**Visit note: university teaching lab, camera-guided race car**

The lab teaches automatic driving and holds a student race each year. It builds its cars in its own workshop and wants a small self-driving car with four wheels and front steering. The car follows a track by camera. They need 20 a year, in the middle price class: no toy, but no research platform either.

**Use**
- Dry indoor floor, with mat joints up to 1 mm. Foam barriers line the track, and the cars will hit them.
- Top speed 3 m/s, reached within 2 m from standstill.
- Tightest bend: 450 mm radius at the middle of the rear axle.
- The camera must see the track lines from 200 mm to 1 m ahead of the nose. Students set its aim by hand, over at least 15 degrees.
- Students add up to 200 g of their own sensors.

**Safety**
- If the computer hangs, the car stops by itself within 2.5 m from top speed. Only a person at the car may start it again.

**Size and mass**
- It must fit the lab's storage box, cables included: 350 long, 220 wide, 430 mm high.
- At most 1.5 kg with battery, without added sensors.

**What they already own, and we must fit**
- Four-cell packs, 14.8 V, 1500 mAh, 180 g, 106 to 110 x 27 to 30 x 31 to 35 mm, with XT60 plug and balance lead. A pack must last 20 minutes at 45 W average draw, and change without tools between heats.
- Single-board computer, 85 x 56 mm, holes on 58 x 49, 5 V at up to 3 A.
- USB camera, 30 mm square, holes on 25, with a lens that sees 40 degrees up and down.

Students assemble and repair the cars with ordinary hand tools. A plug in the wrong place must not burn a board.

# The design

**What the track asks of the wheels**

1. **Load case.** I size for the limits: 1.5 kg plus 0.2 kg of sensors, so 16.7 N on the floor. With battery and motors towards the back, I expect about 10 N on the rear axle and 7 N on the front. Reaching 3 m/s in 2 m takes 3² / (2 x 2) = 2.25 m/s², or 1.7 x 2.25 = 3.8 N, plus about 0.3 N of rolling drag. On 65 mm tyres that is 4.1 x 0.0325 / 2 = 0.067 N m per rear wheel, at 880 rpm.

2. **Drive: two wheels screwed straight to flat outrunner motors.** One geared motor with a differential could be smaller, but it adds gears to maintain, and backlash between the motor and the speed being controlled. A 4008-class motor gives 0.08 N m rated and 0.16 peak. At 380 rpm/V that is 3.2 and 6.4 A, so the controllers are limited to 7 A. The price is overhang. The tyre's middle is 20 mm outside the outer motor bearing, and the bearings are 7 mm apart, so that bearing carries 27 / 7 = 3.9 times the tyre load. With about 230 N static rating it stands some 60 N at the tyre, twelve times the standing load. That suits a flat floor, not jumps.

**A chassis that holds the kingpins at both ends**

3. **Two aluminium plates, 1.5 mm thick and 40 mm apart on brass standoffs.** A single plate would need a bracket for each kingpin. Two plates with ears hold each kingpin top and bottom, and the battery lies between them. Laser cutting needs no tooling for 20 cars. The floor plate is 12 mm above the ground, and the nose reaches 34 mm ahead of the front tyres to meet barriers first.

4. **A folded rear deck carries both motors, the mast and the motor controllers.** A printed tray ties its side walls together. The whole unit is wired on the bench and comes off in one piece. A magnet on each motor shaft faces an angle sensor board 2.2 mm away, which leaves 1 mm over a 1.2 mm chip.

**Steering inside a 40 mm gap**

5. **Servo on its end.** With an upright shaft, a mid-size servo on the floor plate has its horn's ball 21.5 + 18.5 + 3.5 = 43.5 mm up, 2 mm above the upper plate and 24 mm above the knuckle's ball. Standing on end with its output to the rear, it puts the two balls within 1 mm of the same height when the wheels are straight. Its printed tower passes through the upper plate.

6. **Angles.** A 14.5 mm horn with 45 degrees of travel turns a 25 mm arm, so the inner wheel reaches 30 degrees and the outer 23. The arms lean in by 22 degrees; the ideal outer angle would be 24. With a 187 mm wheelbase and kingpins 100 apart, the outer wheel gives 187 / tan 22.9° - 50 = 393 mm radius. Turning the wheels at a standstill takes, at a grip of 1, about 7 N x 19.5 mm = 0.14 N m at the kingpins, about 0.1 N m at the servo, against 0.35 rated.

7. **Knuckles and hubs.** The nylon knuckles turn on steel bushes in reamed plate holes. Each holds two 5 x 10 x 4 bearings, with a spacer between the inner rings so that the wheel nut clamps rings and not balls. A nose on the knuckle meets a standoff at 33 degrees, just past the servo's travel.

**A battery that changes between heats**

8. **Drawer from the left.** A strap on top would put 180 g high up, where the boards belong. The pack lies crosswise on the floor plate in a printed drawer. The drawer slides into a dock on the right and is locked by one thumb screw. Foam strips take up the differences between packs in length and height. In width a 27 mm pack keeps 3.8 mm of play; it needs a strip there too, which isn't in the model yet. Left hanging, the XT60 pair would lie 1.5 mm outside the left rear tyre and the balance plug about 4 mm above the floor, and a lead chafed through by the tyre could short the pack and start a fire. So the drawer's outer end holds both: the XT60 pair stands between two printed arms, 40 mm ahead of the tyre, and the balance plug sits in a slot 20 mm above the floor.

**Boards, power and the stop**

9. **Stack over the battery:** sensor board, computer upside down on its 40-pin socket, power board, and a clear cover. One stack post is left out because it would bar the computer's ports.

10. **Power.** A linear 5 V regulator at 3 A would burn (14.8 - 5) x 3 = 29 W, most of the 45 W allowed. A switching converter on an upright card does it instead. Its pin strips have six and seven ways, so it fits one way round only. Two controllers at 7 A and 3 A for the regulators make 17 A, so the fuse is 20 A.

11. **Wrong plugs.** Servo, throttle, stop and angle leads have keyed plugs of different kinds or widths. All white sensor headers carry 3.3 V.

12. **Stop.** After 0.2 s without the computer's heartbeat, a latch drops and the controllers brake. At least 1.2 s later their supply opens. Only a push button sets the latch again.

**Seeing the lines**

13. **Mast.** From a camera 120 mm up on the nose, a line 1 m ahead is seen at 7 degrees. From 351 mm up on a mast it is seen at 16.5 degrees, and a mark on the floor there looks about twice as deep in the picture. The mast is an 8 x 1 tube in 7075. Over 294 mm its stiffness is 3 x 71,700 x 137 / 294³ = 1.2 N/mm. With about 40 g at the top that gives some 27 Hz on a rigid foot.

14. **Aim.** A pinch clamp sets height and heading. The tilt runs from 20 to 40 degrees down, between stops. The USB cable winds round the mast.

**How the pieces are made**
- Plates and rear deck: laser-cut 5052 aluminium, the deck with two bends. Cover: laser-cut acrylic.
- Tower, battery drawer and dock, tray, sensor holders: PETG filament, with melted-in inserts where screws are undone.
- Knuckles, rims, camera clamp and bracket: PA12 powder, which needs no supports under spokes and slots. Bearing seats are reamed.
- Bushes and stub axles: turned steel. Spacers, magnet cups and mast foot: turned aluminium. Hexagon hubs: milled aluminium. Mast: sawn tube.
- Boards: etched and assembled FR4.
- Bought: motors, controllers, servo, horn, ball links, bearings, tyres, standoffs, connectors and M2 to M4 screws.

**Order of assembly**
1. Fit the servo in its tower, and the tower on the floor plate.
2. Build both knuckles, join them with tie rod and drag link, and set them on the plate with the lower kingpin bushes.
3. Add standoffs and battery dock, then the upper plate and the upper kingpin bushes.
4. Wire the rear unit on the bench and lower it into place. Fit the mast.
5. Stack sensor board, computer, power board and cover.
6. Add the camera, the wheels and last the battery drawer.

**Check against the brief**

| Target | Verdict |
|---|---|
| 3 m/s within 2 m | Met on paper: (4.9 - 0.3) / 1.7 = 2.7 m/s², so 1.7 m; the tyre grip this needs, 4.9 / 10 = 0.5, to be tested |
| Bend of 450 mm | Met: 393 mm on the wider side |
| View from 200 mm to 1 m | Met from about 23 to 36 degrees of tilt; at the tilt stops one end of the view is lost |
| Aim over 15 degrees | Met: 20 |
| Stop within 2.5 m | To be tested; at a grip of 0.6 I expect 0.6 m before braking and 1.6 m after, which leaves the controllers 0.1 s to notice that the pulses have ended |
| Box 350 x 220 x 430 | Met: about 307 x 184 x 389 with cables, 191 wide at full lock |
| 1.5 kg | Met: estimate 1.2 to 1.3 kg |
| 20 minutes at 45 W | Met on paper: 22 Wh x 0.8 / 45 W = 24 minutes; average draw to be tested |
| Pack change without tools | Met: one thumb screw, one plug to part, and the pack's two plugs pressed into the drawer by hand |
| Mat joints of 1 mm | Met: 12 mm under the plate, about 9 under the lower kingpin screws |
| 200 g of added sensors | Met on paper for drive and steering, whose loads include it; the cover still needs fixing holes for sensors, and its nylon posts a sum for barrier hits |
| Restart only by a person | Met on paper: only the push button sets the latch; to be tested |
| Their packs, computer and camera | Met, but for the strip that a 27 mm pack still needs beside it: the bay's 113.5 x 30.8 x 38.6 mm takes the largest pack and its foam; computer posts on 58 x 49 with 5 V at 4 A, camera holes on 25 |
| Wrong plug burns nothing | Not met: the voltage monitor's plug also fits the white three-way headers, so its lead must get a keyed connector that fits nowhere else. It has still to be chosen, to suit the module's pins at 2.54 pitch and yet go onto no open header. Turned round, the servo and throttle plugs go onto the white headers too, so these must become shrouded ones of another kind; every plug is still to be tested |
| Ordinary hand tools | Met, with a soldering iron for the inserts |
| Middle price | Not costed: parts and hours have to be priced, and the lab asked for its limit |
| Barrier hits | Not met without a servo saver; knuckles and mast have still to be calculated for a hit at 3 m/s |
| 20 a year in their workshop | Not shown: the lab must say which of the machines it has, and what must be ordered out |

**Weak spots, and what must change**
- There is no servo saver. A barrier hit on a front tyre, outside the bumper, reaches the servo's gears. A sprung servo-saver horn of the same 14.5 mm must replace the rigid one, and the upper plate must be cut away above it; its spring has to be chosen by test, and may cost some steering precision.
- The battery's leads loop beside the drawer, about 18 mm above the floor. Leads 20 mm longer would bring the loop 10 mm lower, so it must be looked at with the lab's own packs. The two plugs are held in the drawer by friction alone; whether they stay there through barrier hits is to be tested.
- The model that follows still lacks the keyed connectors and the servo saver, and no car may go out before both are in. It also lacks the strip beside the battery and the cover's fixing holes for sensors.
- The small screw terminals for 5, 6 and 14.8 V are alike. A wire in the wrong one can burn a board, so the wiring must be checked before the first run. Keyed plugs, of a different kind for each voltage, must replace these terminals; those to the controllers have to carry 7 A, and both boards need a new layout. The model that follows still has the screw terminals.
- Motors and boards are open to dust and water.

design.py (build123d, millimetres) builds the pieces and their assembly, and ends with product, the parts list, where each made piece names the folder of its shop programs. Its other words: bodies: what moves as one, the first standing still; joins: how the copies of a body hold; joints: a tree, each at 0 in the pose drawn; stops: copies that meet at the end of a range; loops: pins that close a linkage; rolls: how it runs on the floor; cables: drawn only; order: each copy with the way it comes from, and how far; show: about six seconds of the product at work; along: threaded on before the wire is fixed; yearly: how many are made in a year; spec: the ratings, loads, sizes and flows of such a product; drives: what moves each axis; tools: tool points with their payload. Part 1 of 3:

FILE: design.py
"""Camera-guided racing rover. x runs to the car's left, y to its rear; the origin is on the floor under the rear axle."""

import math
from functools import cache

from build123d import *


# Running gear
TYRE_D, TYRE_W, TYRE_SHOULDER = 65, 24, 5.5
SIDEWALL_RING_D, SIDEWALL_RING = 55, 0.3
TYRE_WALL, TYRE_BEAD = 2.5, 3.5
AXLE_Z = TYRE_D / 2
WHEELBASE, TRACK = 187, 139
FRONT_Y = -WHEELBASE
RIM_W, RIM_LIP_D, RIM_OPENING = 23.6, 53, 40
RIM_D, RIM_BORE, RIM_LIP = 51, 48, 1.5
SPOKE_PAIRS, SPOKE_W, SPOKE_DEPTH, SPOKE_ROOT, SPOKE_TIP = 6, 1.5, 9, 6, 17
FRONT_HUB_D, FRONT_DISH, NUT_WELL_D = 14.5, 3.5, 11
REAR_HUB_D, REAR_DISH, SCREW_WELL_D = 20, 1.5, 5.4
FRONT_ROLL, REAR_ROLL = 35, 27
HUB_WEB = 6

# Plates
SHEET, GROUND_CLEARANCE, DECK_GAP, REAR_GAP = 1.5, 12, 40, 42
LOWER_TOP = GROUND_CLEARANCE + SHEET
UPPER_Z = LOWER_TOP + DECK_GAP
UPPER_TOP = UPPER_Z + SHEET
REAR_Z = LOWER_TOP + REAR_GAP
REAR_TOP = REAR_Z + SHEET
NOSE_Y, BUMPER_X, BUMPER_FRONT, BUMPER_BACK, NECK_X = -254, 41, -246.5, -229, 27
KINGPIN_X, EAR_R, WAIST_X, WAIST_Y = 50, 9, 22, -158
DECK_X, DECK_FRONT, DECK_BACK = 49.5, -135, -46
REAR_X, REAR_FRONT, TAIL_Y, BEND_R = 40, -45.5, 37, 1.5
SILL_Y = -22
SLOT_W, M2_CLEAR, M25_CLEAR, M3_CLEAR, M4_CLEAR = 3, 2.3, 2.8, 3.3, 4.4
M3_LOOSE = 3.8  # where a screw goes into a printed piece
NOSE_HOLE, DECK_HOLE, DECK_HOLE_D = (0, -244.5), (17, -152), 4
NOSE_SLOTS = [((0, -238), (0, -222.5)), ((15.5, -235), (15.5, -222.5)), ((9.5, -242.5), (25.5, -240))]
WAIST_SLOTS = [((6.5, -166.5), (6.5, -148))]
BAY_SLOTS = [((x, -125), (x, -66)) for x in (15.5, 28)]
REAR_SLOTS = [((6.5, -2), (6.5, 14)), ((19.5, -22), (19.5, 14)), ((-18.5, 21), (18.5, 21))]
GROMMET_AT, GROMMET_HOLE, GROMMET_BORE, GROMMET_D, GROMMET_LIP = (21, -37), 8, 5, 11, 1.5
WINDOW_Y, WINDOW_H, WINDOW_PITCH, SIDE_SCREW_Z = (-34.5, -17), 7, 16, 34
WALL_FOOT = LOWER_TOP + 0.3


def both(points):
    """The points of the left side and their twins on the right."""
    return [(s * p[0], *p[1:]) for p in points for s in ((1, -1) if p[0] else (1,))]


COLUMN_X, COLUMN_Y = 45, (-97, -54)
COLUMNS = both([(COLUMN_X, y) for y in COLUMN_Y])
OPEN_COLUMN = (-COLUMN_X, COLUMN_Y[0])  # no post stands here between the boards: it would bar the computer's ports
STACK_COLUMNS = [c for c in COLUMNS if c != OPEN_COLUMN]
BOARD_POSTS = both([(COLUMN_X, -133)])
SWITCH_POST = (-DECK_HOLE[0], DECK_HOLE[1])  # carries the board under its push button
RISERS = [*COLUMNS, *BOARD_POSTS, SWITCH_POST]
NOSE_POSTS = both([(35, -238), (35, FRONT_Y)])
DECK_POSTS = COLUMNS + BOARD_POSTS + NOSE_POSTS
TAIL_POSTS = both([(0, 30), (30, 30)])
SIDE_SCREW_Y = (-40, 30)
POST_AF, STUD = 4.7, 6

# Steering
STEER, STOP, SERVO_TRAVEL = 6, 33, 45
ARM, ARM_LEAN, ARM_Z, ARM_T, ARM_R = 25, 22, 23.5, 6, 4.5
KNUCKLE_W, KNUCKLE_T = 20, 9
BARREL_D, KNUCKLE_PLAY, STOP_NOSE_R = 14, 0.3, 2
BUSH_FLANGE_D, BUSH_FLANGE = 10, 0.8
PIVOT_D, BUSH_PLAY, BUSH_BORE = 5, 0.05, 3.1
BEARING_BORE, BEARING_D, BEARING_W, RING_D, SEAT_SHOULDER_D = 5, 10, 4, 6.8, 8.6  # MR105
SEAT_D, SEAT_FLOAT = BEARING_D - 0.05, 0.3  # press fit; the outer seat is so much deeper that the wheel nut doesn't load the balls
BARREL_IN, BARREL_OUT = -6, 7  # from the kingpin
SPACER_L, SPACER_BORE = BARREL_OUT - BARREL_IN - 2 * BEARING_W, 5.1
HEX_AF, HEX_L, HEX_BOSS, PIN_D, PIN_L, PIN_SLOT_W, PIN_SLOT = 12, 6, 1, 2, 10, 2.2, 3.2  # 12 mm model-car wheel hexagon
HEX_BORE, HEX_CORNER = 5.05, 0.5
AXLE_HEAD, AXLE_D, AXLE_SHANK, AXLE_L, AXLE_THREAD = 1.5, 4.99, 18.5, 31.5, 4
AXLE_RELIEF_D, AXLE_RELIEF = 3, 1.5
PIN_AT = BARREL_OUT - BARREL_IN + PIN_SLOT - PIN_D / 2 - 0.1
BALL_D, BALL_H, LINK_REACH, TIE_ROD_L, DRAG_ROD_L = 6, 7, 15, 65, 25
SERVO_W, SERVO_L, SERVO_BASE, SERVO_TOP, SERVO_AXIS = 15, 35.5, 21.5, 11, 9  # mid-size servo: the class whose two ears fit within the tower's height
SERVO_EARS, SERVO_EAR_T, SERVO_HOLES, SERVO_BOSS_D = 48, 2, (7.5, 42), 12
SERVO_Y, SERVO_MID = -190, LOWER_TOP + 0.5 + SERVO_EARS / 2
SERVO_Z = SERVO_MID + SERVO_L / 2 - SERVO_AXIS
SERVO_SCREWS = both([(SERVO_HOLES[0] / 2, SERVO_MID + s * SERVO_HOLES[1] / 2) for s in (1, -1)])
HORN, HORN_BACK, SPLINE_END, HORN_FACE = 14.5, 13, 16.5, 18.5
TOWER_X, TOWER_Y, TOWER_TOP, TOWER_FOOT_X, TOWER_FOOT_Z = 12.5, (-214, -184), 63.5, 21.5, 21
TOWER_HOLES = [(-206.5, 9.5, 5.5), (-197.5, 13, 4)]  # middle, width and length of the lead's way and of the nut slot
TOWER_WALL, SERVO_PLAY = 1.6, 0.4
LEAD_GROOVE = (4.2, 1.4)  # lets the servo slide in with its lead
TOWER_SCREWS = both([(17, -208), (17, -190)])
PRINT_PLAY, INSERT_L, INSERT_D = 0.25, 4, 4

# Rear drive
MOTOR_D, MOTOR_BASE, MOTOR_BAND, MOTOR_L = 46, 4, 13, 17
MOTOR_BASE_D, MOTOR_SHAFT, MOTOR_BEARING_D, MOTOR_BEARING_W, MOTOR_BEARINGS = 36, 4, 9, 4, (0.5, 7.5)
TOOTH_Z, TOOTH_R, BELL_WEB = (6, 10.5), 20.2, 12
RACE_D, SHIM, END_FLOAT, CIRCLIP_D, CIRCLIP_GROOVE, CIRCLIP_T = 5.6, 0.3, 0.05, 7, 3.2, 0.6  # DIN 6799 3.2 and its shim behind the inner bearing
CIRCLIP_Z = MOTOR_BEARINGS[0] - END_FLOAT - SHIM - CIRCLIP_T
MOTOR_HOLES = [(9.5, 0), (-9.5, 0), (0, 8), (0, -8)]  # 16 x 19 motor cross
HOLDER_HOLES, WALL_HOLES = MOTOR_HOLES[:2], MOTOR_HOLES[2:]  # the second pair clamps metal on metal
BELL_PCD = 12
BELL_PILOT_D, BELL_THREAD, SHAFT_HOLE_D = 6, 5, 9.6
BELL_HOLES = [(BELL_PCD / 2 * math.cos(k * math.pi / 2), BELL_PCD / 2 * math.sin(k * math.pi / 2)) for k in range(4)]
CUP_D, CUP_L, CUP_GAP, CUP_BORE, MAGNET_D, MAGNET_H, MAGNET_SEAT = 8, 5, 1, 4.05, 6, 2.5, 2
HOLDER_T, HOLDER_R, HOLDER_H, SENSOR_SIDE, SENSOR_HOLES = 3, 13, 7.2, 26, [(10, 10), (-10, -10)]
TRAY_T, TRAY_X, TRAY_Y, TRAY_EAR, TRAY_SCREWS = 2, 24, (-44, 26), 5, [(0, -39), (0, 20)]
ESC_SIZE, ESC_AT, ESC_Z, ESC_HOLES = (20, 42), both([(11.5, -10)]), LOWER_TOP + 6, [(7, 18), (-7, -18)]
ESC_SOCKETS = {"angle": (-7.5, -4.5), "pulse": (-7.5, -12)}
ESC_SUPPLY_X = 3.5  # midway between the pads of its supply leads
ANGLE_SOCKET = (0, -6)  # on the back of the angle board
PHASE_D, PHASE_PITCH, PHASE_X, BULLET_D, COMB_Y = 1.6, 3, -2, 2.8, (22, TRAY_Y[1])  # the motor leads' plugs, and the comb behind them

# Battery
BATTERY, BATTERY_Y = (108, 28, 33), -74
BAY_PLAY, END_GAP = 1.4, 5.5
PAD_X, PAD_H, PAD_L = 28, 8, 24  # foam strips, squeezed by a third: two hold the pack down, one takes up its length
CRADLE_X, CRADLE_Y, CRADLE_H, CRADLE_POCKET, CRADLE_WALL = (41, 64), (-94, -50), 20, (6, -16, 4.5), 2.5  # the pocket's depth and its two ends
DIMPLE_D, DIMPLE_DEPTH, DIMPLE_AT = 3, 1.5, (-7, 15)
FORK_D = 9
FORK_BORE, FORK_LEAD = 5.8, 0.8  # passes a standoff's corners however it is turned
CRADLE_FLOOR, FLOOR_INSET, DRAWER_WALL, DRAWER_RIB = 1.4, 4, 1.6, 12
DRAWER_LIP, DRAWER_CHEEK, DRAWER_BEVEL = 9, 12, 3
BAY_HALF = BATTERY[1] / 2 + BAY_PLAY
DRAWER_HALF = BAY_HALF + DRAWER_WALL
LIP_X = -BATTERY[0] / 2 - END_GAP
DRAWER_END = LIP_X - DRAWER_LIP
RAIL_PLAY, RAIL_T, RAIL_H, RAIL_END, RAIL_FLARE, STOP_WALL = 0.3, 3, 8, 38, 3.5, 4
CRADLE_SCREWS = [(x, -52) for x in (-35, 28)]
THUMB_D, THUMB_H, THUMB_L, THUMB_INSERT = 16, 3.5, 10, (5, 6)  # DIN 653 M4 and its insert
XT60_BACK, XT60_SHELL, XT60_PITCH, XT60_PANEL = 8, 17, 7.2, 5.5
PLUG_AT, PLUG_GRIP, PLUG_ARM, BALANCE_AT = (62, -7, 22.5), 7, 3.1, (65, 14, 9)  # where the drawer holds the battery's two plugs

# Board stack
PCB = 1.6
RISER, STACK_POST, COVER_POST, COMPUTER_POST, MODULE_POST, MODULE_T = 12, 30, 20, 20, 11, 1.2
SENSOR_Z = UPPER_TOP + RISER
SENSOR_TOP = SENSOR_Z + PCB
POWER_Z = SENSOR_TOP + STACK_POST
POWER_TOP = POWER_Z + PCB
COVER_Z, COVER_T, COVER_X, COVER_Y = POWER_TOP + COVER_POST, 2, 50, (-104, -47)
BOARD_FRONT, BOARD_NECK, BOARD_SHOULDER, BOARD_BACK, POWER_FRONT = -174, -162, -137, -47, -104
COMPUTER, COMPUTER_X, COMPUTER_Y, COMPUTER_Z = (85, 56), -0.8, -83, SENSOR_TOP + COMPUTER_POST  # clear of the stack posts' corners as they turn
COMPUTER_HOLES = [(x, y) for x in (-39, 19) for y in (-24.5, 24.5)]  # 58 x 49 single-board computer pattern
COMPUTER_POSTS = [(COMPUTER_X - x, COMPUTER_Y + y) for x, y in COMPUTER_HOLES]
GPIO_AT, USB_Y, USB_Z, PITCH = (-10, 24.5), (-19, -1), (4, 11.8), 2.54
DISPLAY_AT, DISPLAY_HOLES = (0, -159), [(x, y) for x in (-10.5, 10.5) for y in (-11, 11)]
IMU_AT, IMU_HOLES = (3.5, -99.5), [(x, y) for x in (-10, 10) for y in (-8, 8)]
MODULE_POSTS = [(at[0] + x, at[1] + y) for at, holes in ((DISPLAY_AT, DISPLAY_HOLES), (IMU_AT, IMU_HOLES)) for x, y in holes]
PIN_SIDE, PIN_HOLE_D, GRIP = 0.64, 1, 0.02  # a header's square pin and its hole; by how much a plug's contacts spring
TERMINAL_PITCH, BATTERY_PITCH, CONVERTER_SIZE = 3.5, 7.5, (51, 27)
CONVERTER_ROW, INPUT_WAYS, CONVERTER_PIN_Z = 17, 6, 4  # its right-angle input strip, on the right
OUTPUT_WAYS = 7  # the output strip has one pin more at its inner end, so the card goes in one way round only
INPUT_X, OUTPUT_X = -CONVERTER_ROW, CONVERTER_ROW - (OUTPUT_WAYS - INPUT_WAYS) * PITCH / 2
CONVERTER_PINS = [row + (k - (ways - 1) / 2) * PITCH for row, ways in ((INPUT_X, INPUT_WAYS), (OUTPUT_X, OUTPUT_WAYS)) for k in range(ways)]
USB_BODY, USB_RELIEF, USB_BORE, MONITOR_PINS = (4, 26), 14, 6, (-2, 14.5)
# Keyed connectors; no plug fits another kind's socket. Ways, pitch, the plug's thickness and top, and the socket's wall, floor and height.
CONNECTORS = {
    "servo": (3, PITCH, 2.6, 16.5, 1.2, 2.5, 13.5),  # SL
    "throttle": (4, PITCH, 2.6, 16.5, 1.2, 2.5, 13.5),  # SL
    "stop": (2, 2, 2.8, 8, 0.6, 1.2, 6),  # PH
    "angle": (6, 1, 1.5, 6.3, 0.5, 1.3, 4.3),  # SH
    "pulse": (2, 2, 2.4, 8, 0.6, 1.2, 6),  # Micro-Latch
}
FUSE_PINS, FUSE_PIN_D = (9.92, 3.4), 1.8  # mini blade fuse holder
# Parts that stand on the boards: reference, piece, middle of its pins, angle (at 0 it faces the front)
ON_SENSOR_BOARD = {
    "J1": ("Terminal", 44.5, -89, 90),
    "J2": ("Terminal", -30, -52, 180),
    "J3": ("Computer socket", COMPUTER_X - GPIO_AT[0], COMPUTER_Y + GPIO_AT[1], 0),
    "J4": ("Servo socket", -7, -138, 90),
    "J5": ("Throttle socket", 1, -138, 90),
    "J6": ("Header 4", 26, -114, 0),
    "J7": ("Header 4", 26, -121, 0),
    "J8": ("Header 4", 26, -128, 0),
    "J9": ("Header 4", 23, -142, 0),
    "J10": ("Header 4", 0, -120.5, 0),
    "J11": ("Header 3", 22, -135, 0),
    "J12": ("Header 3", 33.5, -135, 0),
    "J13": ("Header 3", 33.5, -142, 0),
    "J14": ("Header 6", 45.5, -66, 90),
    "J15": ("Monitor module", -14, -135, 90),
    "J20": ("Stop socket", -20, -51, 0),
    "RV1": ("Trimmer", 14.5, -120, 0),
    "RV2": ("Trimmer", -13, -119, 0),
    "SW1": ("Toggle switch", 17.5, -167, 90),
    "SW2": ("Push button", -17.5, -168, 90),
}
ON_POWER_BOARD = {
    "J1": ("Battery terminal", 40, -66.5, 90),
    "J2": ("Terminal", 44.5, -89, 90),
    "J3": ("Terminal", 29, -52, 180),
    "J4": ("Terminal", 5, -52, 180),
    "J5": ("Terminal", -30, -52, 180),
    "J6": ("Terminal", 36, -99, 0),
    "J7": ("Terminal", -37.5, -99, 0),
    "J9": ("Stop socket", -20, -51, 0),
    "F1": ("Fuse holder", 38, -80, 0),
    "C1": ("Capacitor", -28.5, -92.5, 0),
    "A1": ("Converter", 4, -89, 0),
    "RV1": ("Trimmer", 25, -98, 0),
}
COVER_SLOT, TRIMMER_HOLE_D, TERMINAL_HOLE_D = (53, 5), 6, 5

# Mast and camera
MAST_Y, MAST_D, MAST_WALL, MAST_L = -21, 8, 1, 332
FOOT_D, FOOT_T, FOOT_PCD = 32, 5, 24
FOOT_HUB_D, FOOT_H, FOOT_BORE = 20, 20, 8.03
JAW_H, JAW_SLIT, CROSS_SLIT, JAW_SCREW_Y, JAW_SEAT = 9, 2, 1, 7, 4  # the hub's top is a slit collar that one screw draws onto the mast
JAW_Z, CROSS_SLIT_END = FOOT_H - JAW_H, -MAST_D / 2 + 0.5
FOOT_HOLES = [(FOOT_PCD / 2 * math.cos(a), FOOT_PCD / 2 * math.sin(a)) for a in map(math.radians, range(45, 360, 90))]
CLAMP_Z, CLAMP_H, CLAMP_W, CLAMP_TAIL, CLAMP_KNEE = 371, 10, 15, 13, -9
CLAMP_BORE, PINCH_SLIT, PINCH_Y, PINCH_SEAT, PINCH_NUT, LUG_R = 8.1, 1.6, 7.5, 5, 2.7, CLAMP_H / 2
PIVOT_SEAT, PIVOT_NUT, NUT_LEAN = 4, 1.6, 50  # the nut's slot leans so that one flat lies along the nose's top
NUT_SLOT, NUT_CORNER, HEAD_WELL_D = 5.7, 3.3, 6  # for M3
TILT, TILT_RANGE, TILT_AT, TILT_ARM = 30, 10, (-16.5, -1.5), 7
CAMERA_SIDE, CAMERA_PITCH, CAMERA_SPACER, CROSS_T, CROSS_WAIST, LENS_D, LENS_L = 30, 25, 15, 3, 7.5, 14, 13
CAMERA_HOLES = [(x * CAMERA_PITCH / 2, y * CAMERA_PITCH / 2) for x in (-1, 1) for y in (-1, 1)]
CAMERA_OUT = TILT_ARM + CROSS_T + CAMERA_SPACER
GLASS_D, GLASS_SEAT = 9.4, MODULE_T + LENS_L - 2.2
CAMERA_PLUG_AT, CAMERA_PLUG_PITCH, CAMERA_PLUG_L = (6, -9), 1.5, 5

ON_FLOOR = (Align.CENTER, Align.CENTER, Align.MIN)
HANGING = (Align.CENTER, Align.CENTER, Align.MAX)
CUT = Mode.SUBTRACT
LEFT, RIGHT, BACK, FORE, UP, DOWN = (1, 0, 0), (-1, 0, 0), (0, 1, 0), (0, -1, 0), (0, 0, 1), (0, 0, -1)


def sin(degrees):
    return math.sin(math.radians(degrees))


def cos(degrees):
    return math.cos(math.radians(degrees))


def polar(r, degrees):
    return r * cos(degrees), r * sin(degrees)


def span(x, y, z, mode=Mode.ADD):
    """A block between the two limits of x, y and z, for the part being built."""
    with Locations((sum(x) / 2, sum(y) / 2, sum(z) / 2)):
        return Box(abs(x[1] - x[0]), abs(y[1] - y[0]), abs(z[1] - z[0]), mode=mode)


def rounds(places, d, z, mode=Mode.ADD):
    """Upright cylinders between two heights, for the part being built."""
    with Locations(*[(x, y, min(z)) for x, y in places]):
        return Cylinder(d / 2, abs(z[1] - z[0]), align=ON_FLOOR, mode=mode)


AXIS = [(0, 0)]


def outline(corners, plane=Plane.XY):
    """A sketch through corners (x, y) or (x, y, radius)."""
    if sum(a[0] * b[1] - a[1] * b[0] for a, b in zip(corners, corners[1:] + corners[:1])) < 0:
        corners = corners[::-1]
    with BuildSketch() as sketch:
        Polygon(*[c[:2] for c in corners], align=None)
        for x, y, *radius in corners:
            if radius and radius[0]:
                fillet(sketch.vertices().sort_by_distance((x, y, 0))[0], radius[0])
    return plane * sketch.sketch


def symmetric(half):
    """All corners of an outline from those of its +x half."""
    return half + [(-c[0], *c[1:]) for c in reversed(half) if c[0]]


def lathe(profile, mode=Mode.ADD):
    """Revolves corners (r, z) about z, for the part being built."""
    return revolve(outline(profile, Plane.XZ), Axis.Z, mode=mode)


def slots(lines):
    """A sketch of the slots of one side and their twins."""
    twins = [((-a[0], a[1]), (-b[0], b[1])) for a, b in lines if a[0] + b[0]]
    with BuildSketch() as sketch:
        for a, b in lines + twins:
            SlotCenterPoint(((a[0] + b[0]) / 2, (a[1] + b[1]) / 2), b, SLOT_W)
    return sketch.sketch


def hexagon(across_flats, z=0):
    """A hexagon with its flats toward x."""
    with BuildSketch(Plane.XY.offset(z)) as sketch:
        RegularPolygon(across_flats / 2, 6, major_radius=False, rotation=30)
    return sketch.sketch


# ---------------------------------------------------------------- plates

FRONT_HALF = [
    (0, NOSE_Y, 10), (BUMPER_X, BUMPER_FRONT, 4), (BUMPER_X, BUMPER_BACK, 4), (NECK_X, BUMPER_BACK, 3),
    (NECK_X, FRONT_Y - EAR_R, 3), (KINGPIN_X, FRONT_Y - EAR_R), (KINGPIN_X, FRONT_Y + EAR_R),
    (WAIST_X, FRONT_Y + EAR_R, 3), (WAIST_X, WAIST_Y, 3), (DECK_X, DECK_FRONT, 4),
]
KINGPINS = both([(KINGPIN_X, FRONT_Y)])


def chassis_plate(rear_half):
    """What the two plates share: bumper, pivot ears, slots and standoff holes."""
    with BuildSketch() as plate:
        add(outline(symmetric(FRONT_HALF + rear_half)))
        with Locations(*KINGPINS):
            Circle(EAR_R)
            Circle(PIVOT_D / 2, mode=CUT)
        add(slots(NOSE_SLOTS + WAIST_SLOTS + BAY_SLOTS), mode=CUT)
        with Locations(*DECK_POSTS, NOSE_HOLE):
            Circle(M3_CLEAR / 2, mode=CUT)
        with Locations(*both([DECK_HOLE])):
            Circle(DECK_HOLE_D / 2, mode=CUT)
    return plate.sketch


def make_lower_plate():
    with BuildPart() as part:
        with BuildSketch():
            add(chassis_plate([(DECK_X, SILL_Y, 4), (REAR_X + 1, SILL_Y + DECK_X - REAR_X - 1, 4), (REAR_X + 1, TAIL_Y, 3)]))
            with Locations(*TAIL_POSTS):
                Circle(M3_CLEAR / 2, mode=CUT)
            with Locations(*TOWER_SCREWS, *TRAY_SCREWS, *CRADLE_SCREWS):
                Circle(M3_LOOSE / 2, mode=CUT)
        extrude(amount=SHEET)
    return part.part


def make_upper_plate():
    front, back = TOWER_Y[0] - PRINT_PLAY, SERVO_Y + SERVO_TOP + 0.5
    with BuildPart() as part:
        with BuildSketch():
            add(chassis_plate([(DECK_X, DECK_BACK, 3)]))
            with Locations((0, (front + back) / 2)):
                RectangleRounded(2 * (TOWER_X + PRINT_PLAY), back - front, 0.5, mode=CUT)
        extrude(amount=SHEET)
    return part.part


def rear_deck_top():
    """The flat top between the bends."""
    x = REAR_X - SHEET - BEND_R
    with BuildSketch() as top:
        add(outline(symmetric([(x, REAR_FRONT), (x, TAIL_Y)])))
        add(slots(REAR_SLOTS), mode=CUT)
        with Locations(*TAIL_POSTS, *[(x, MAST_Y + y) for x, y in FOOT_HOLES]):
            Circle(M3_CLEAR / 2, mode=CUT)
        with Locations(*both([GROMMET_AT])):
            Circle(GROMMET_HOLE / 2, mode=CUT)
    return top.sketch


def rear_deck_wall():
    """A side wall below its bend, as (y, height over the floor)."""
    top = REAR_Z - BEND_R
    with BuildSketch() as wall:
        add(outline([(REAR_FRONT, WALL_FOOT, 1.5), (TAIL_Y, WALL_FOOT, 1.5), (TAIL_Y, top), (REAR_FRONT, top)]))
        with Locations((sum(WINDOW_Y) / 2, SIDE_SCREW_Z)), GridLocations(0, WINDOW_PITCH, 1, 2):
            RectangleRounded(WINDOW_Y[1] - WINDOW_Y[0], WINDOW_H, 1, mode=CUT)
        with Locations((0, AXLE_Z)):
            Circle(SHAFT_HOLE_D / 2, mode=CUT)
        with Locations(*[(y, AXLE_Z + z) for y, z in MOTOR_HOLES]):
            Circle(M3_CLEAR / 2, mode=CUT)
        with Locations(*[(y, SIDE_SCREW_Z) for y in SIDE_SCREW_Y]):
            Circle(M3_LOOSE / 2, mode=CUT)
    return wall.sketch


def make_rear_deck():
    """Its origin is on the underside of the top, over the axle."""
    with BuildPart() as part:
        extrude(rear_deck_top(), SHEET)
        for x in (REAR_X - SHEET, -REAR_X):
            extrude(Plane((x, 0, -REAR_Z), x_dir=BACK, z_dir=LEFT) * rear_deck_wall(), SHEET, dir=LEFT)
        with BuildSketch(Plane.XZ.offset(-TAIL_Y)):
            for side, quarter in ((1, Align.MIN), (-1, Align.MAX)):
                with Locations((side * (REAR_X - SHEET - BEND_R), -BEND_R)):
                    ring = Circle(BEND_R + SHEET, mode=Mode.PRIVATE) - Circle(BEND_R, mode=Mode.PRIVATE)
                    corner = Rectangle(10, 10, align=(quarter, Align.MIN), mode=Mode.PRIVATE)
                add(ring & corner)
        extrude(amount=TAIL_Y - REAR_FRONT)
    return part.part


def make_cover():
    _, converter_x, converter_y, _ = ON_POWER_BOARD["A1"]
    with BuildPart() as part:
        with BuildSketch():
            add(outline(symmetric([(COVER_X, y, 2) for y in COVER_Y])))
            with Locations(*COLUMNS):
                Circle(M3_CLEAR / 2, mode=CUT)
            with Locations((converter_x, converter_y - PITCH / 2 - MODULE_T / 2)):
                RectangleRounded(*COVER_SLOT, 1, mode=CUT)
            with Locations(ON_POWER_BOARD["RV1"][1:3]):
                Circle(TRIMMER_HOLE_D / 2, mode=CUT)
            with Locations(ON_POWER_BOARD["J1"][1:3]), GridLocations(0, BATTERY_PITCH, 1, 2):
                Circle(TERMINAL_HOLE_D / 2, mode=CUT)
        extrude(amount=COVER_T)
    return part.part


# ---------------------------------------------------------------- wheels, built about z with the outer face up


def spoked_rim(hub_d, dish):
    """The barrel with its lip, and six pairs of spokes that sink toward the hub."""
    face, root = RIM_W / 2, hub_d / 2 - 0.8
    with BuildPart() as part:
        lathe([(RIM_BORE / 2, -face), (RIM_D / 2 - 0.5, -face), (RIM_D / 2, -face + 0.5), (RIM_D / 2, face - RIM_LIP), (RIM_LIP_D / 2, face - RIM_LIP),
               (RIM_LIP_D / 2, face), (RIM_OPENING / 2, face), (RIM_OPENING / 2, face - RIM_LIP), (RIM_BORE / 2, face - RIM_LIP - 3)])
        with BuildSketch(Plane.XY.offset(face - 0.4)):
            for k in range(SPOKE_PAIRS):
                for side in (1, -1):
                    a = polar(root, k * 360 / SPOKE_PAIRS + side * SPOKE_ROOT)
                    b = polar(RIM_BORE / 2 + 0.3, k * 360 / SPOKE_PAIRS + side * SPOKE_TIP)
                    SlotCenterPoint(((a[0] + b[0]) / 2, (a[1] + b[1]) / 2), b, SPOKE_W)
        extrude(amount=-SPOKE_DEPTH)
        lathe([(0, face - dish), (root - 1, face - dish), (RIM_OPENING / 2 - 1, face - 0.2), (0, face - 0.2)], CUT)
    return part.part


HEX_FACE = KINGPIN_X + BARREL_OUT + HEX_L - TRACK / 2
BELL_FACE = REAR_X + MOTOR_L - TRACK / 2


def make_front_rim():
    face, back, socket_r = RIM_W / 2, HEX_FACE - HEX_L + HEX_BOSS + 0.5, 9
    with BuildPart() as part:
        add(spoked_rim(FRONT_HUB_D, FRONT_DISH))
        lathe([(0, back), (socket_r, back), (socket_r, HEX_FACE + 2), (FRONT_HUB_D / 2, HEX_FACE + HUB_WEB), (FRONT_HUB_D / 2, face, 0.6), (0, face)])
        extrude(hexagon(HEX_AF + 0.3, back), HEX_FACE - back, mode=CUT)
        extrude(hexagon(HEX_AF + 1.3, back), 0.5, taper=45, mode=CUT)
        rounds(AXIS, M4_CLEAR, (back, face), CUT)
        rounds(AXIS, NUT_WELL_D, (HEX_FACE + HUB_WEB, face), CUT)
    return part.part


def make_rear_rim():
    face = RIM_W / 2
    with BuildPart() as part:
        add(spoked_rim(REAR_HUB_D, REAR_DISH))
        lathe([(0, BELL_FACE), (REAR_HUB_D / 2, BELL_FACE), (REAR_HUB_D / 2, face, 0.6), (0, face)])
        pilot = (BELL_PILOT_D + 0.3) / 2
        lathe([(0, BELL_FACE), (pilot + 0.4, BELL_FACE), (pilot, BELL_FACE + 0.4), (pilot, BELL_FACE + 2), (0, BELL_FACE + 2)], CUT)
        rounds(BELL_HOLES, M25_CLEAR, (BELL_FACE, face), CUT)
        rounds(BELL_HOLES, SCREW_WELL_D, (BELL_FACE + HUB_WEB, face), CUT)
    return part.part


def liner_section():
    r, z = TYRE_D / 2 - TYRE_WALL, TYRE_W / 2 - TYRE_BEAD
    return [(RIM_D / 2, -z), (r, -z, 2), (r, z, 2), (RIM_D / 2, z)]


def make_tyre():
    r, z, lip = TYRE_D / 2, TYRE_W / 2, RIM_W / 2 - RIM_LIP
    seam = [(r, -0.2), (r - 0.15, 0), (r, 0.2)]
    with BuildPart() as part:
        lathe([(RIM_D / 2, -z), (r, -z, TYRE_SHOULDER), *seam, (r, z, TYRE_SHOULDER), (RIM_LIP_D / 2, z), (RIM_LIP_D / 2, lip), (RIM_D / 2, lip)])
        lathe(liner_section(), CUT)
        with Locations((0, 0, z), (0, 0, -z)):
            Torus(SIDEWALL_RING_D / 2, SIDEWALL_RING, mode=CUT)
    return part.part


def make_liner():
    with BuildPart() as part:
        lathe(liner_section())
    return part.part


# ---------------------------------------------------------------- steering

KNUCKLE_Z = (LOWER_TOP + KNUCKLE_PLAY - AXLE_Z, UPPER_Z - KNUCKLE_PLAY - AXLE_Z)
ARM_TIP = (-ARM * sin(ARM_LEAN), ARM * cos(ARM_LEAN))


def make_left_knuckle():
    """Its origin is where the axle crosses the kingpin."""
    reach = KINGPIN_X - NOSE_POSTS[2][0]
    nose = polar(reach, 180 - STOP - 2 * math.degrees(math.asin((STOP_NOSE_R + POST_AF / math.sqrt(3)) / 2 / reach)))
    seat, shoulder, arm_z, outer = SEAT_D / 2, SEAT_SHOULDER_D / 2, ARM_Z - AXLE_Z, BARREL_OUT - BEARING_W - SEAT_FLOAT
    with BuildPart() as part:
        with BuildSketch(Plane.XY.offset(KNUCKLE_Z[0])):
            SlotOverall(KNUCKLE_W, KNUCKLE_T, rotation=90)
        extrude(amount=KNUCKLE_Z[1] - KNUCKLE_Z[0])
        with BuildSketch(Plane.YZ.offset(BARREL_IN)):
            Circle(BARREL_D / 2)
        extrude(amount=BARREL_OUT - BARREL_IN)
        with BuildSketch(Plane.XY.offset(arm_z)):
            SlotCenterPoint((ARM_TIP[0] / 2, ARM_TIP[1] / 2), ARM_TIP, 2 * ARM_R)
            root = (ARM_TIP[0] * reach / ARM, ARM_TIP[1] * reach / ARM)
            SlotCenterPoint(((nose[0] + root[0]) / 2, (nose[1] + root[1]) / 2), nose, 2 * STOP_NOSE_R)
        extrude(amount=ARM_T)
        rounds([ARM_TIP], M3_CLEAR, (arm_z, arm_z + ARM_T), CUT)
        revolve(outline([(BARREL_IN, 0), (BARREL_IN, seat + 0.4), (BARREL_IN + 0.4, seat), (BARREL_IN + BEARING_W, seat), (BARREL_IN + BEARING_W, shoulder),
                         (outer, shoulder), (outer, seat), (BARREL_OUT - 0.4, seat), (BARREL_OUT, seat + 0.4), (BARREL_OUT, 0)]), Axis.X, mode=CUT)
        for end, inward in zip(KNUCKLE_Z, (1, -1)):
            rounds(AXIS, INSERT_D, (end, end + inward * (INSERT_L + 2.5)), CUT)
    return part.part


def make_right_knuckle():
    with BuildPart() as part:
        add(make_left_knuckle())
        mirror(about=Plane.YZ, mode=Mode.REPLACE)
    return part.part


BUSH_L = SHEET + 2 * KNUCKLE_PLAY
BUSH_PROFILE = [((PIVOT_D - BUSH_PLAY) / 2 - 0.2, 0), ((PIVOT_D - BUSH_PLAY) / 2, 0.2), ((PIVOT_D - BUSH_PLAY) / 2, BUSH_L), (BUSH_FLANGE_D / 2, BUSH_L), (BUSH_FLANGE_D / 2, BUSH_L + BUSH_FLANGE)]
AXLE_PROFILE = [(RING_D / 2, -AXLE_HEAD), (RING_D / 2, 0), (AXLE_D / 2, 0), (AXLE_D / 2, AXLE_SHANK - 0.3), (AXLE_D / 2 - 0.3, AXLE_SHANK), (AXLE_RELIEF_D / 2, AXLE_SHANK),
                (AXLE_RELIEF_D / 2, AXLE_SHANK + AXLE_RELIEF), (AXLE_THREAD / 2, AXLE_SHANK + AXLE_RELIEF), (AXLE_THREAD / 2, AXLE_L - 0.5), (AXLE_THREAD / 2 - 0.5, AXLE_L)]


def make_kingpin_bush():
    with BuildPart() as part:
        lathe([(0, 0), *BUSH_PROFILE, (0, BUSH_L + BUSH_FLANGE)])
        rounds(AXIS, BUSH_BORE, (0, BUSH_L + BUSH_FLANGE), CUT)
    return part.part


def make_stub_axle():
    with BuildPart() as part:
        lathe([(0, -AXLE_HEAD), *AXLE_PROFILE, (0, AXLE_L)])
        with Locations((0, 0, PIN_AT)):
            Cylinder(PIN_D / 2, RING_D, rotation=(90, 0, 0), mode=CUT)
    return part.part


def make_bearing_spacer():
    with BuildPart() as part:
        rounds(AXIS, RING_D, (0, SPACER_L))
        rounds(AXIS, SPACER_BORE, (0, SPACER_L), CUT)
    return part.part


def make_hex_hub():
    """The boss that bears on the inner ring is up; the face that takes the wheel is at z = 0."""
    with BuildPart() as part:
        extrude(hexagon(HEX_AF), HEX_L - HEX_BOSS)
        fillet(part.edges().filter_by(Axis.Z), HEX_CORNER)
        rounds(AXIS, RING_D, (0, HEX_L))
        rounds(AXIS, HEX_BORE, (0, HEX_L), CUT)
        with BuildSketch(Plane.XY.offset(HEX_L)):
            SlotOverall(PIN_L + 1.6, PIN_SLOT_W, rotation=90)
        extrude(amount=-PIN_SLOT, mode=CUT)
    return part.part


def make_servo_tower():
    """It stands on z = 0, with its front face at y = 0."""
    front, length, top, foot = TOWER_Y[0], TOWER_Y[1] - TOWER_Y[0], TOWER_TOP - LOWER_TOP, TOWER_FOOT_Z - LOWER_TOP
    flare, half, seat = TOWER_FOOT_X - TOWER_X, SERVO_W / 2 + SERVO_PLAY, SERVO_Y - front
    sill, roof = (SERVO_MID - LOWER_TOP + s * (SERVO_L / 2 + PRINT_PLAY) for s in (-1, 1))
    with BuildPart() as part:
        with BuildSketch(Plane.XZ):
            add(outline(symmetric([(TOWER_FOOT_X, 0), (TOWER_FOOT_X, foot + flare), (TOWER_X, foot + flare), (TOWER_X, top)])))
            with Locations(*both([(TOWER_FOOT_X, foot + flare)])):
                Circle(flare, mode=CUT)
        extrude(amount=-length)
        span((-half, half), (TOWER_WALL, length), (sill, roof), CUT)
        span((-half, half), (seat, length), (0, top), CUT)
        span((-LEAD_GROOVE[0] / 2, LEAD_GROOVE[0] / 2), (TOWER_HOLES[0][0] - front, length), (roof, roof + LEAD_GROOVE[1]), CUT)
        for (y, width, depth), low in zip(TOWER_HOLES, (roof, 0)):  # the nut slot goes through roof and sill
            span((-width / 2, width / 2), (y - front - depth / 2, y - front + depth / 2), (low, top), CUT)
        with BuildSketch(Plane.XZ.offset(-seat)), Locations(*[(x, z - LOWER_TOP) for x, z in SERVO_SCREWS]):
            Circle(M25_CLEAR / 2)
        extrude(amount=SERVO_Y - TOWER_HOLES[1][0], mode=CUT)
        screws = [(x, y - front) for x, y in TOWER_SCREWS]
        rounds(screws, INSERT_D, (0, INSERT_L + 1), CUT)
        rounds(screws, M3_CLEAR, (0, foot + flare), CUT)
    return part.part


def spline(z, play=0):
    """25-tooth servo spline."""
    return outline([polar((2.95 if k % 2 else 2.7) + play, k * 360 / 50) for k in range(50)], Plane.XY.offset(z))


def make_servo_case():
    """Its origin is on the output's axis, in the plane that the ears bear on."""
    middle = SERVO_AXIS - SERVO_L / 2
    with BuildPart() as part:
        span((-SERVO_W / 2, SERVO_W / 2), (SERVO_AXIS - SERVO_L, SERVO_AXIS), (-SERVO_BASE, SERVO_TOP))
        fillet(part.edges().filter_by(Axis.Z), 1)
        with BuildSketch(), Locations((0, middle)):
            RectangleRounded(SERVO_W, SERVO_EARS, 1)
            with GridLocations(*SERVO_HOLES, 2, 2):
                Circle(M25_CLEAR / 2, mode=CUT)
        extrude(amount=SERVO_EAR_T)
        rounds(AXIS, SERVO_BOSS_D, (SERVO_TOP, HORN_BACK - 0.5))
        rounds([(0, middle)], 9, (SERVO_TOP, SERVO_TOP + 1))
        rounds(AXIS, 6.1, (SERVO_TOP - 8.1, HORN_BACK), CUT)
    return part.part


def make_servo_output():
    with BuildPart() as part:
        rounds(AXIS, 6, (SERVO_TOP - 8, HORN_BACK - 0.2))
        extrude(spline(HORN_BACK - 0.2), SPLINE_END - HORN_BACK + 0.2)
        rounds(AXIS, 3, (SPLINE_END - 6, SPLINE_END), CUT)
    return part.part


def make_horn():
    with BuildPart() as part:
        rounds(AXIS, 10, (HORN_BACK, HORN_FACE))
        with BuildSketch(Plane.XY.offset(HORN_FACE)):
            SlotCenterPoint((0, -HORN / 2), (0, -HORN), 7)
        extrude(amount=-3.5)
        extrude(spline(HORN_BACK, 0.02), SPLINE_END - HORN_BACK, mode=CUT)
        rounds(AXIS, M3_CLEAR, (HORN_BACK, HORN_FACE), CUT)
        rounds([(0, -HORN)], 3, (HORN_BACK, HORN_FACE), CUT)
    return part.part


def make_link_ball():
    with BuildPart() as part:
        Sphere(BALL_D / 2)
        rounds(AXIS, 4.2, (-BALL_H / 2, BALL_H / 2))
        rounds(AXIS, 3.05, (-BALL_H / 2, BALL_H / 2), CUT)
    return part.part


def make_link_end():
    """The eye lies about z, the shank along x."""
    with BuildPart() as part:
        Cylinder(4.25, 2.6)
        revolve(outline([(3, 0), (3, 1.3), (7, 2.5), (LINK_REACH, 2.5), (LINK_REACH, 1.5), (7, 1.5), (7, 0)]), Axis.X)
        Sphere(BALL_D / 2 + 0.03, mode=CUT)
    return part.part


# ---------------------------------------------------------------- rear drive, built about z, outward from the wall


def make_motor_stator():
    with BuildPart() as part:
        lathe([(0, 0), (MOTOR_BASE_D / 2 - 0.5, 0), (MOTOR_BASE_D / 2, 0.5), (MOTOR_BASE_D / 2, MOTOR_BASE), (6, MOTOR_BASE), (6, BELL_WEB - 0.5), (0, BELL_WEB - 0.5)])
        with BuildSketch(Plane.XY.offset(TOOTH_Z[0])):
            Circle(TOOTH_R)
            Circle(TOOTH_R - 1.2, mode=CUT)
            with PolarLocations(TOOTH_R, 12, start_angle=15):
                Rectangle(4, 2, mode=CUT)
            Circle(11)
            with PolarLocations(15, 12):
                Rectangle(9, 2.4)
        extrude(amount=TOOTH_Z[1] - TOOTH_Z[0])
        rounds(AXIS, 7.6, (0, BELL_WEB), CUT)
        rounds(AXIS, MOTOR_BEARING_D, (0, MOTOR_BEARINGS[0] + MOTOR_BEARING_W), CUT)
        rounds(AXIS, MOTOR_BEARING_D, (MOTOR_BEARINGS[1], BELL_WEB), CUT)
        rounds(MOTOR_HOLES, 3, (0, MOTOR_BASE), CUT)
    return part.part


def make_motor_coil():
    """One of twelve, round the tooth that lies along x."""
    height = TOOTH_Z[1] - TOOTH_Z[0]
    with BuildPart() as part:
        with BuildSketch(Plane.YZ.offset(11.5)), Locations((0, sum(TOOTH_Z) / 2)):
            RectangleRounded(5.6, height + 2.4, 1.2)
            Rectangle(2.4, height, mode=CUT)
        extrude(amount=7)
    return part.part


def make_motor_bearing():
    with BuildPart() as part:
        rounds(AXIS, MOTOR_BEARING_D, (0, MOTOR_BEARING_W))
        rounds(AXIS, MOTOR_SHAFT + 0.04, (0, MOTOR_BEARING_W), CUT)
    return part.part


def make_motor_shaft():
    with BuildPart() as part:
        rounds(AXIS, MOTOR_SHAFT, (MAGNET_SEAT - CUP_GAP - CUP_L, MOTOR_L))
        groove = (CIRCLIP_Z, CIRCLIP_Z + CIRCLIP_T + END_FLOAT)
        lathe([(CIRCLIP_GROOVE / 2, groove[0]), (MOTOR_SHAFT, groove[0]), (MOTOR_SHAFT, groove[1]), (CIRCLIP_GROOVE / 2, groove[1])], CUT)
    return part.part


def make_motor_circlip():
    with BuildPart() as part:
        with BuildSketch():
            Circle(CIRCLIP_D / 2)
            Circle(CIRCLIP_GROOVE / 2, mode=CUT)
            Rectangle(CIRCLIP_D, 0.85 * CIRCLIP_GROOVE, align=(Align.MIN, Align.CENTER), mode=CUT)
        extrude(amount=CIRCLIP_T)
    return part.part


def make_motor_bell():
    r, hub, skirt, collar = MOTOR_D / 2, REAR_HUB_D / 2, MOTOR_BASE + 0.4, MOTOR_BEARINGS[1] + MOTOR_BEARING_W + END_FLOAT
    with BuildPart() as part:
        lathe([(0, MOTOR_L), (MOTOR_SHAFT / 2, MOTOR_L), (MOTOR_SHAFT / 2, collar), (RACE_D / 2, collar), (RACE_D / 2, BELL_WEB), (hub, BELL_WEB), (hub + 1, MOTOR_BAND),
               (r - 4, BELL_WEB + 0.3), (r - 1, BELL_WEB + 0.3), (r - 1, skirt), (r, skirt), (r, MOTOR_BAND - 0.7), (r - 0.7, MOTOR_BAND), (r - 2, MOTOR_BAND + 0.6), (hub, MOTOR_L),
               (BELL_PILOT_D / 2, MOTOR_L), (BELL_PILOT_D / 2, MOTOR_L + 1.5), (0, MOTOR_L + 1.5)])
        with BuildSketch(Plane.XY.offset(TOOTH_Z[0] - 0.5)):  # fourteen magnets
            with PolarLocations(r - 1.5, 14):
                Rectangle(1.8, 7)
        extrude(amount=TOOTH_Z[1] - TOOTH_Z[0] + 1)
        rounds(BELL_HOLES, 2.5, (MOTOR_L - BELL_THREAD, MOTOR_L), CUT)
    return part.part


def make_magnet_cup():
    """The magnet's seat is up."""
    with BuildPart() as part:
        lathe([(0, 0), (CUP_D / 2, 0), (CUP_D / 2, CUP_L - 0.3), (CUP_D / 2 - 0.3, CUP_L), (0, CUP_L)])
        rounds(AXIS, CUP_BORE, (0, CUP_L), CUT)
        rounds(AXIS, MAGNET_D + 0.05, (CUP_L - MAGNET_SEAT, CUP_L), CUT)
    return part.part


def make_sensor_holder():
    with BuildPart() as part:
        with BuildSketch():
            Circle(HOLDER_R)
            SlotCenterPoint((0, 0), SENSOR_HOLES[0], 5.5)
        extrude(amount=HOLDER_T)
        rounds(SENSOR_HOLES, 5.5, (0, HOLDER_H))
        with BuildSketch():
            Circle(CUP_D / 2 + 1)
            SlotCenterPoint((0, 0), WALL_HOLES[0], HEAD_WELL_D + 0.4)
        extrude(amount=HOLDER_T, mode=CUT)
        rounds(HOLDER_HOLES, M3_CLEAR, (0, HOLDER_T), CUT)
        rounds(SENSOR_HOLES, 1.75, (0, HOLDER_H), CUT)
    return part.part


def make_angle_board():
    with BuildPart() as part:
        with BuildSketch():
            RectangleRounded(SENSOR_SIDE, SENSOR_SIDE, 2)
            with Locations(*[(-x, y) for x, y in SENSOR_HOLES]):
                Circle(M2_CLEAR / 2, mode=CUT)
        extrude(amount=PCB)
    return part.part


ESC_SCREWS = [(a + x, b + y) for a, b in ESC_AT for x, y in ESC_HOLES]

def make_controller_tray():
    """It carries both motor controllers and ties the walls of the rear deck together: deck, motors and tray are wired on the bench and fitted as one unit."""
    wall, ear_z, boss = REAR_X - SHEET, SIDE_SCREW_Z - LOWER_TOP, ESC_Z - LOWER_TOP
    ears = ((TRAY_Y[0], SIDE_SCREW_Y[0] + 4), (TRAY_Y[1] - 8, SIDE_SCREW_Y[1] + 4))
    with BuildPart() as part:
        span((-TRAY_X, TRAY_X), TRAY_Y, (0, TRAY_T))
        for y in (ears[0], (ears[1][0], TRAY_Y[1])):
            span((-wall, wall), y, (0, boss))
        for side in (1, -1):
            for (front, back), screw in zip(ears, SIDE_SCREW_Y):
                profile = [(wall - TRAY_EAR, 0), (wall, 0), (wall, ear_z + 3.5), (wall - 1, ear_z + 5), (wall - TRAY_EAR, ear_z + 5)]
                extrude(outline([(side * x, z) for x, z in profile], Plane.XZ.offset(-front)), back - front, dir=BACK)
                with Locations((side * (wall - TRAY_EAR / 2), screw, ear_z)):
                    Cylinder(INSERT_D / 2, TRAY_EAR, rotation=(0, 90, 0), mode=CUT)
        lead = boss + PCB + BULLET_D / 2
        for x, _ in ESC_AT:  # the leads are pressed into a comb, which takes a pull off their plugs
            span((x + PHASE_X - 2 * PHASE_PITCH, x + PHASE_X + 2 * PHASE_PITCH), COMB_Y, (0, lead + 2))
            with Locations((x + PHASE_X, sum(COMB_Y) / 2, lead - PHASE_D / 2)), GridLocations(PHASE_PITCH, 0, 3, 1):
                Box(PHASE_D, COMB_Y[1] - COMB_Y[0], 4, align=ON_FLOOR, mode=CUT)
        rounds(ESC_SCREWS, 5.5, (0, boss))
        rounds(ESC_SCREWS, 1.75, (0, boss), CUT)
        rounds(TRAY_SCREWS, 9, (0, boss))
        rounds(TRAY_SCREWS, INSERT_D, (0, boss), CUT)
    return part.part


def make_motor_controller():
    with BuildPart() as part:
        with BuildSketch():
            RectangleRounded(*ESC_SIZE, 1.5)
            with Locations(*ESC_HOLES):
                Circle(M2_CLEAR / 2, mode=CUT)
        extrude(amount=PCB)
        with Locations((0, 7, PCB)), GridLocations(6, 7, 3, 2):  # transistors
            Box(5, 6, 1, align=ON_FLOOR)
        with Locations((0, -5, PCB)):  # processor
            Box(7, 7, 1, align=ON_FLOOR)
        rounds([(0, -14), (6.5, -14)], 6, (PCB, PCB + 7))  # bulk capacitors
        for kind, at in ESC_SOCKETS.items():
            with Locations(Pos(*at, PCB) * Rot(0, 0, 90)):
                add(socket(kind))
        with Locations((PHASE_X, ESC_SIZE[1] / 2, PCB)), GridLocations(PHASE_PITCH, 0, 3, 1):  # sockets for the motor's bullet plugs
            Box(BULLET_D - 0.4, 6, BULLET_D, align=(Align.CENTER, Align.MAX, Align.MIN))
    return part.part


# ---------------------------------------------------------------- battery


def make_battery():
    with BuildPart() as part:
        Box(*BATTERY, align=ON_FLOOR)
        fillet(part.edges(), 2)
    return part.part


BAY_POSTS = [y - BATTERY_Y for y in COLUMN_Y]


def make_left_cradle():
    """A drawer that holds the pack at both ends and comes out with it. Its origin is under the pack's middle."""
    front, back = (y - BATTERY_Y for y in CRADLE_Y)
    inner, end, prong, bore = CRADLE_X[0], BATTERY[0] / 2, COLUMN_X - FORK_D / 2, FORK_BORE / 2
    cheek, edge = LIP_X + DRAWER_CHEEK, FLOOR_INSET - BATTERY[1] / 2
    taper = DRAWER_HALF + edge
    with BuildPart() as part:
        with BuildSketch():  # the head, whose two forks straddle the standoffs
            add(outline([(inner, front), (CRADLE_X[1], front, 1.5), (CRADLE_X[1], back, 1.5), (inner, back), (inner, BAY_HALF), (end, BAY_HALF), (end, -BAY_HALF), (inner, -BAY_HALF)]))
            for y in BAY_POSTS:
                with Locations((COLUMN_X, y)):
                    Circle(FORK_D / 2)
                    Rectangle(FORK_D / 2, FORK_D, align=(Align.MAX, Align.CENTER))
                    Circle(bore, mode=CUT)
                mouth = [(COLUMN_X, bore), (prong + 2, bore), (prong, bore + FORK_LEAD)]
                add(outline([(a, y + b) for a, b in mouth] + [(a, y - b) for a, b in reversed(mouth)]), mode=CUT)
        extrude(amount=CRADLE_H)
        extrude(outline([(DRAWER_END, -DRAWER_HALF), (cheek, -DRAWER_HALF), (cheek + taper, edge), (inner - taper, edge), (inner, -DRAWER_HALF), (end, -DRAWER_HALF),
                         (end, BAY_HALF), (DRAWER_END, BAY_HALF)]), CRADLE_FLOOR)
        # the back wall stiffens the floor and ties the head to the lip
        rise = CRADLE_H - DRAWER_RIB
        extrude(outline([(DRAWER_END, 0), (end, 0), (end, CRADLE_H), (inner, CRADLE_H), (inner - rise, DRAWER_RIB), (LIP_X + rise, DRAWER_RIB), (LIP_X, CRADLE_H), (DRAWER_END, CRADLE_H)],
                        Plane.XZ.offset(-BAY_HALF)), DRAWER_WALL, dir=BACK)
        extrude(outline([(DRAWER_END, 0), (cheek, 0), (cheek, CRADLE_H - DRAWER_CHEEK), (LIP_X, CRADLE_H), (DRAWER_END, CRADLE_H)], Plane.XZ.offset(BAY_HALF)), DRAWER_WALL, dir=FORE)
        span((DRAWER_END, LIP_X), (-BAY_HALF, BAY_HALF), (0, CRADLE_H))
        nose = part.faces().sort_by(Axis.X)[0].edges()
        chamfer(nose - nose.group_by(Axis.Z)[-1], DRAWER_BEVEL)
        with Locations(Plane((DRAWER_END, 0, CRADLE_H / 2), z_dir=LEFT)):
            Cylinder(THUMB_INSERT[0] / 2, THUMB_INSERT[1] + 1.2, align=ON_FLOOR, mode=CUT)
        recess = CRADLE_X[1] - CRADLE_POCKET[0]
        span((recess, CRADLE_X[1]), CRADLE_POCKET[1:], (CRADLE_WALL, CRADLE_H), CUT)
        with Locations(Plane((recess, *DIMPLE_AT), z_dir=RIGHT)):
            Cone(DIMPLE_D / 2, 0, DIMPLE_DEPTH, align=ON_FLOOR, mode=CUT)
        # the XT60 pair stands between two arms, which slope so that they print without supports; its leads pass between them
        x, y, z = PLUG_AT
        side, reach, top = 8 + DRAWER_WALL, x + 4 + DRAWER_WALL, z + PLUG_GRIP
        span((end, recess), (y - side, y + side), (CRADLE_H, top))
        for arm in (y - side, y + side - PLUG_ARM):
            extrude(outline([(end, z + recess - reach), (recess, z + recess - reach), (reach, z), (reach, top), (end, top)], Plane.XZ.offset(-arm)), PLUG_ARM, dir=BACK)
        extrude(Pos(x, y, 0) * Rot(0, 0, 180) * xt60(z, GRIP / 2), PLUG_GRIP, mode=CUT)
        # the balance plug's slot
        x, y, z = BALANCE_AT
        span((x - 7.8, CRADLE_X[1]), (y - 6.5 + GRIP / 2, y + 6.5 - GRIP / 2), (z - 2.7 + GRIP / 2, z + 2 - GRIP / 2), CUT)
    return part.part


def make_right_cradle():
    """The drawer's dock: it sits round two standoffs and is screwed to the floor; a long rail and a flared mouth lead the drawer to its end wall."""
    half, back, bore, mouth = DRAWER_HALF + RAIL_PLAY, DRAWER_END - STOP_WALL, FORK_BORE / 2, -CRADLE_X[0] + 3
    posts, screws = [(-COLUMN_X, y) for y in BAY_POSTS], [(x, y - BATTERY_Y) for x, y in CRADLE_SCREWS]
    with BuildPart() as part:
        with BuildSketch():
            add(outline([(back, -half - RAIL_T, 2), (-COLUMN_X, -half - RAIL_T), (-COLUMN_X, BAY_POSTS[0] - FORK_D / 2), (mouth, BAY_POSTS[0] - FORK_D / 2, 3), (mouth, -half - RAIL_FLARE),
                         (mouth - 2 * RAIL_FLARE, -half), (DRAWER_END, -half), (DRAWER_END, half), (mouth, half), (mouth, BAY_POSTS[1] + FORK_D / 2), (-COLUMN_X, BAY_POSTS[1] + FORK_D / 2),
                         (-COLUMN_X, half + RAIL_T), (back, half + RAIL_T, 2)]))
            with Locations(*posts):
                Circle(FORK_D / 2)
        extrude(amount=CRADLE_H)
        with BuildSketch():
            add(outline([(mouth, half), (RAIL_END - 2 * RAIL_T, half), (RAIL_END, half + RAIL_T - 1), (RAIL_END, half + RAIL_T), (mouth, half + RAIL_T)]))
            with Locations(*screws):
                Circle(FORK_D / 2)
        extrude(amount=RAIL_H)
        rounds(posts, FORK_BORE, (0, CRADLE_H), CUT)
        for x, y in posts:
            with Locations((x, y, 0)):
                Cone(bore + 0.4, bore, 0.4, align=ON_FLOOR, mode=CUT)
        span((-COLUMN_X - bore, -COLUMN_X + bore), (half, BAY_POSTS[1]), (0, CRADLE_H), CUT)
        span((DRAWER_END, mouth), (0, half), (0, CRADLE_H), CUT)
        rounds(screws, INSERT_D, (0, INSERT_L + 2), CUT)
        with Locations(Plane((back, 0, CRADLE_H / 2), z_dir=LEFT)):
            Cylinder(M4_CLEAR / 2 + RAIL_PLAY, STOP_WALL, align=ON_FLOOR, mode=CUT)
    return part.part


def make_thumb_screw():
    with BuildPart() as part:
        lathe([(0, -THUMB_L), (1.5, -THUMB_L), (2, 0.5 - THUMB_L), (2, 0), (THUMB_D / 2, 0, 0.4), (THUMB_D / 2, THUMB_H, 0.4), (0, THUMB_H)])
        with PolarLocations(THUMB_D / 2, 24):
            Box(0.7, 0.7, THUMB_H, rotation=(0, 0, 45), align=ON_FLOOR, mode=CUT)
    return part.part


def make_battery_pad():
    """Half round, so that the battery slides past it; the sticky face is at z = 0."""
    with BuildPart() as part:
        Cylinder(PAD_H, PAD_L, rotation=(90, 0, 0))
        split(bisect_by=Plane.XY, keep=Keep.BOTTOM)
    return part.part


def xt60(z, inset=0):
    """The keyed section of an XT60 plug."""
    w, t = 8 - inset, 4 - inset
    return outline([(-t, -w + 2.5), (-t + 2.5, -w), (t - 2.5, -w), (t, -w + 2.5), (t, w), (-t, w)], Plane.XY.offset(z))


def xt60_panels(z):
    """The sunk finger panels of both flat sides, for the part being built."""
    with Locations((4, XT60_PITCH / 2, z), (-4, XT60_PITCH / 2, z)):
        Box(0.8, XT60_PANEL, XT60_PANEL, mode=CUT)


def make_battery_plug():
    with BuildPart() as part:
        extrude(xt60(0), XT60_BACK - 0.2)
        extrude(xt60(XT60_BACK - 0.2, 1 - GRIP / 2), 7.5)
        xt60_panels(XT60_BACK / 2)
    return part.part


def make_supply_plug():
    with BuildPart() as part:
        extrude(xt60(XT60_BACK), XT60_SHELL)
        extrude(xt60(XT60_BACK, 1), 7.5, mode=CUT)
        xt60_panels(XT60_BACK + XT60_SHELL - XT60_BACK / 2)
    return part.part


def make_balance_plug():
    """Five-way XH housing; the wires enter at z = 0."""
    with BuildPart() as part:
        span((-6.5, 6.5), (-2, 2), (-7.5, 0))
        span((-7.4, 7.4), (-2, 2.8), (-1, 0))
        for x in (-5, 5):
            span((x - 0.5, x + 0.5), (-2.7, -2), (-6.5, 0))
    return part.part


# ---------------------------------------------------------------- boards and what stands on them


def make_sensor_board():
    with BuildPart() as part:
        with BuildSketch():
            add(outline(symmetric([(WAIST_X, BOARD_FRONT, 1), (WAIST_X, BOARD_NECK, 1), (DECK_X, BOARD_SHOULDER, 2), (DECK_X, BOARD_BACK, 2)])))
            for places, d in ((RISERS, M3_CLEAR), (COMPUTER_POSTS, M25_CLEAR), (MODULE_POSTS, M2_CLEAR)):
                with Locations(*places):
                    Circle(d / 2, mode=CUT)
        extrude(amount=PCB)
    return part.part
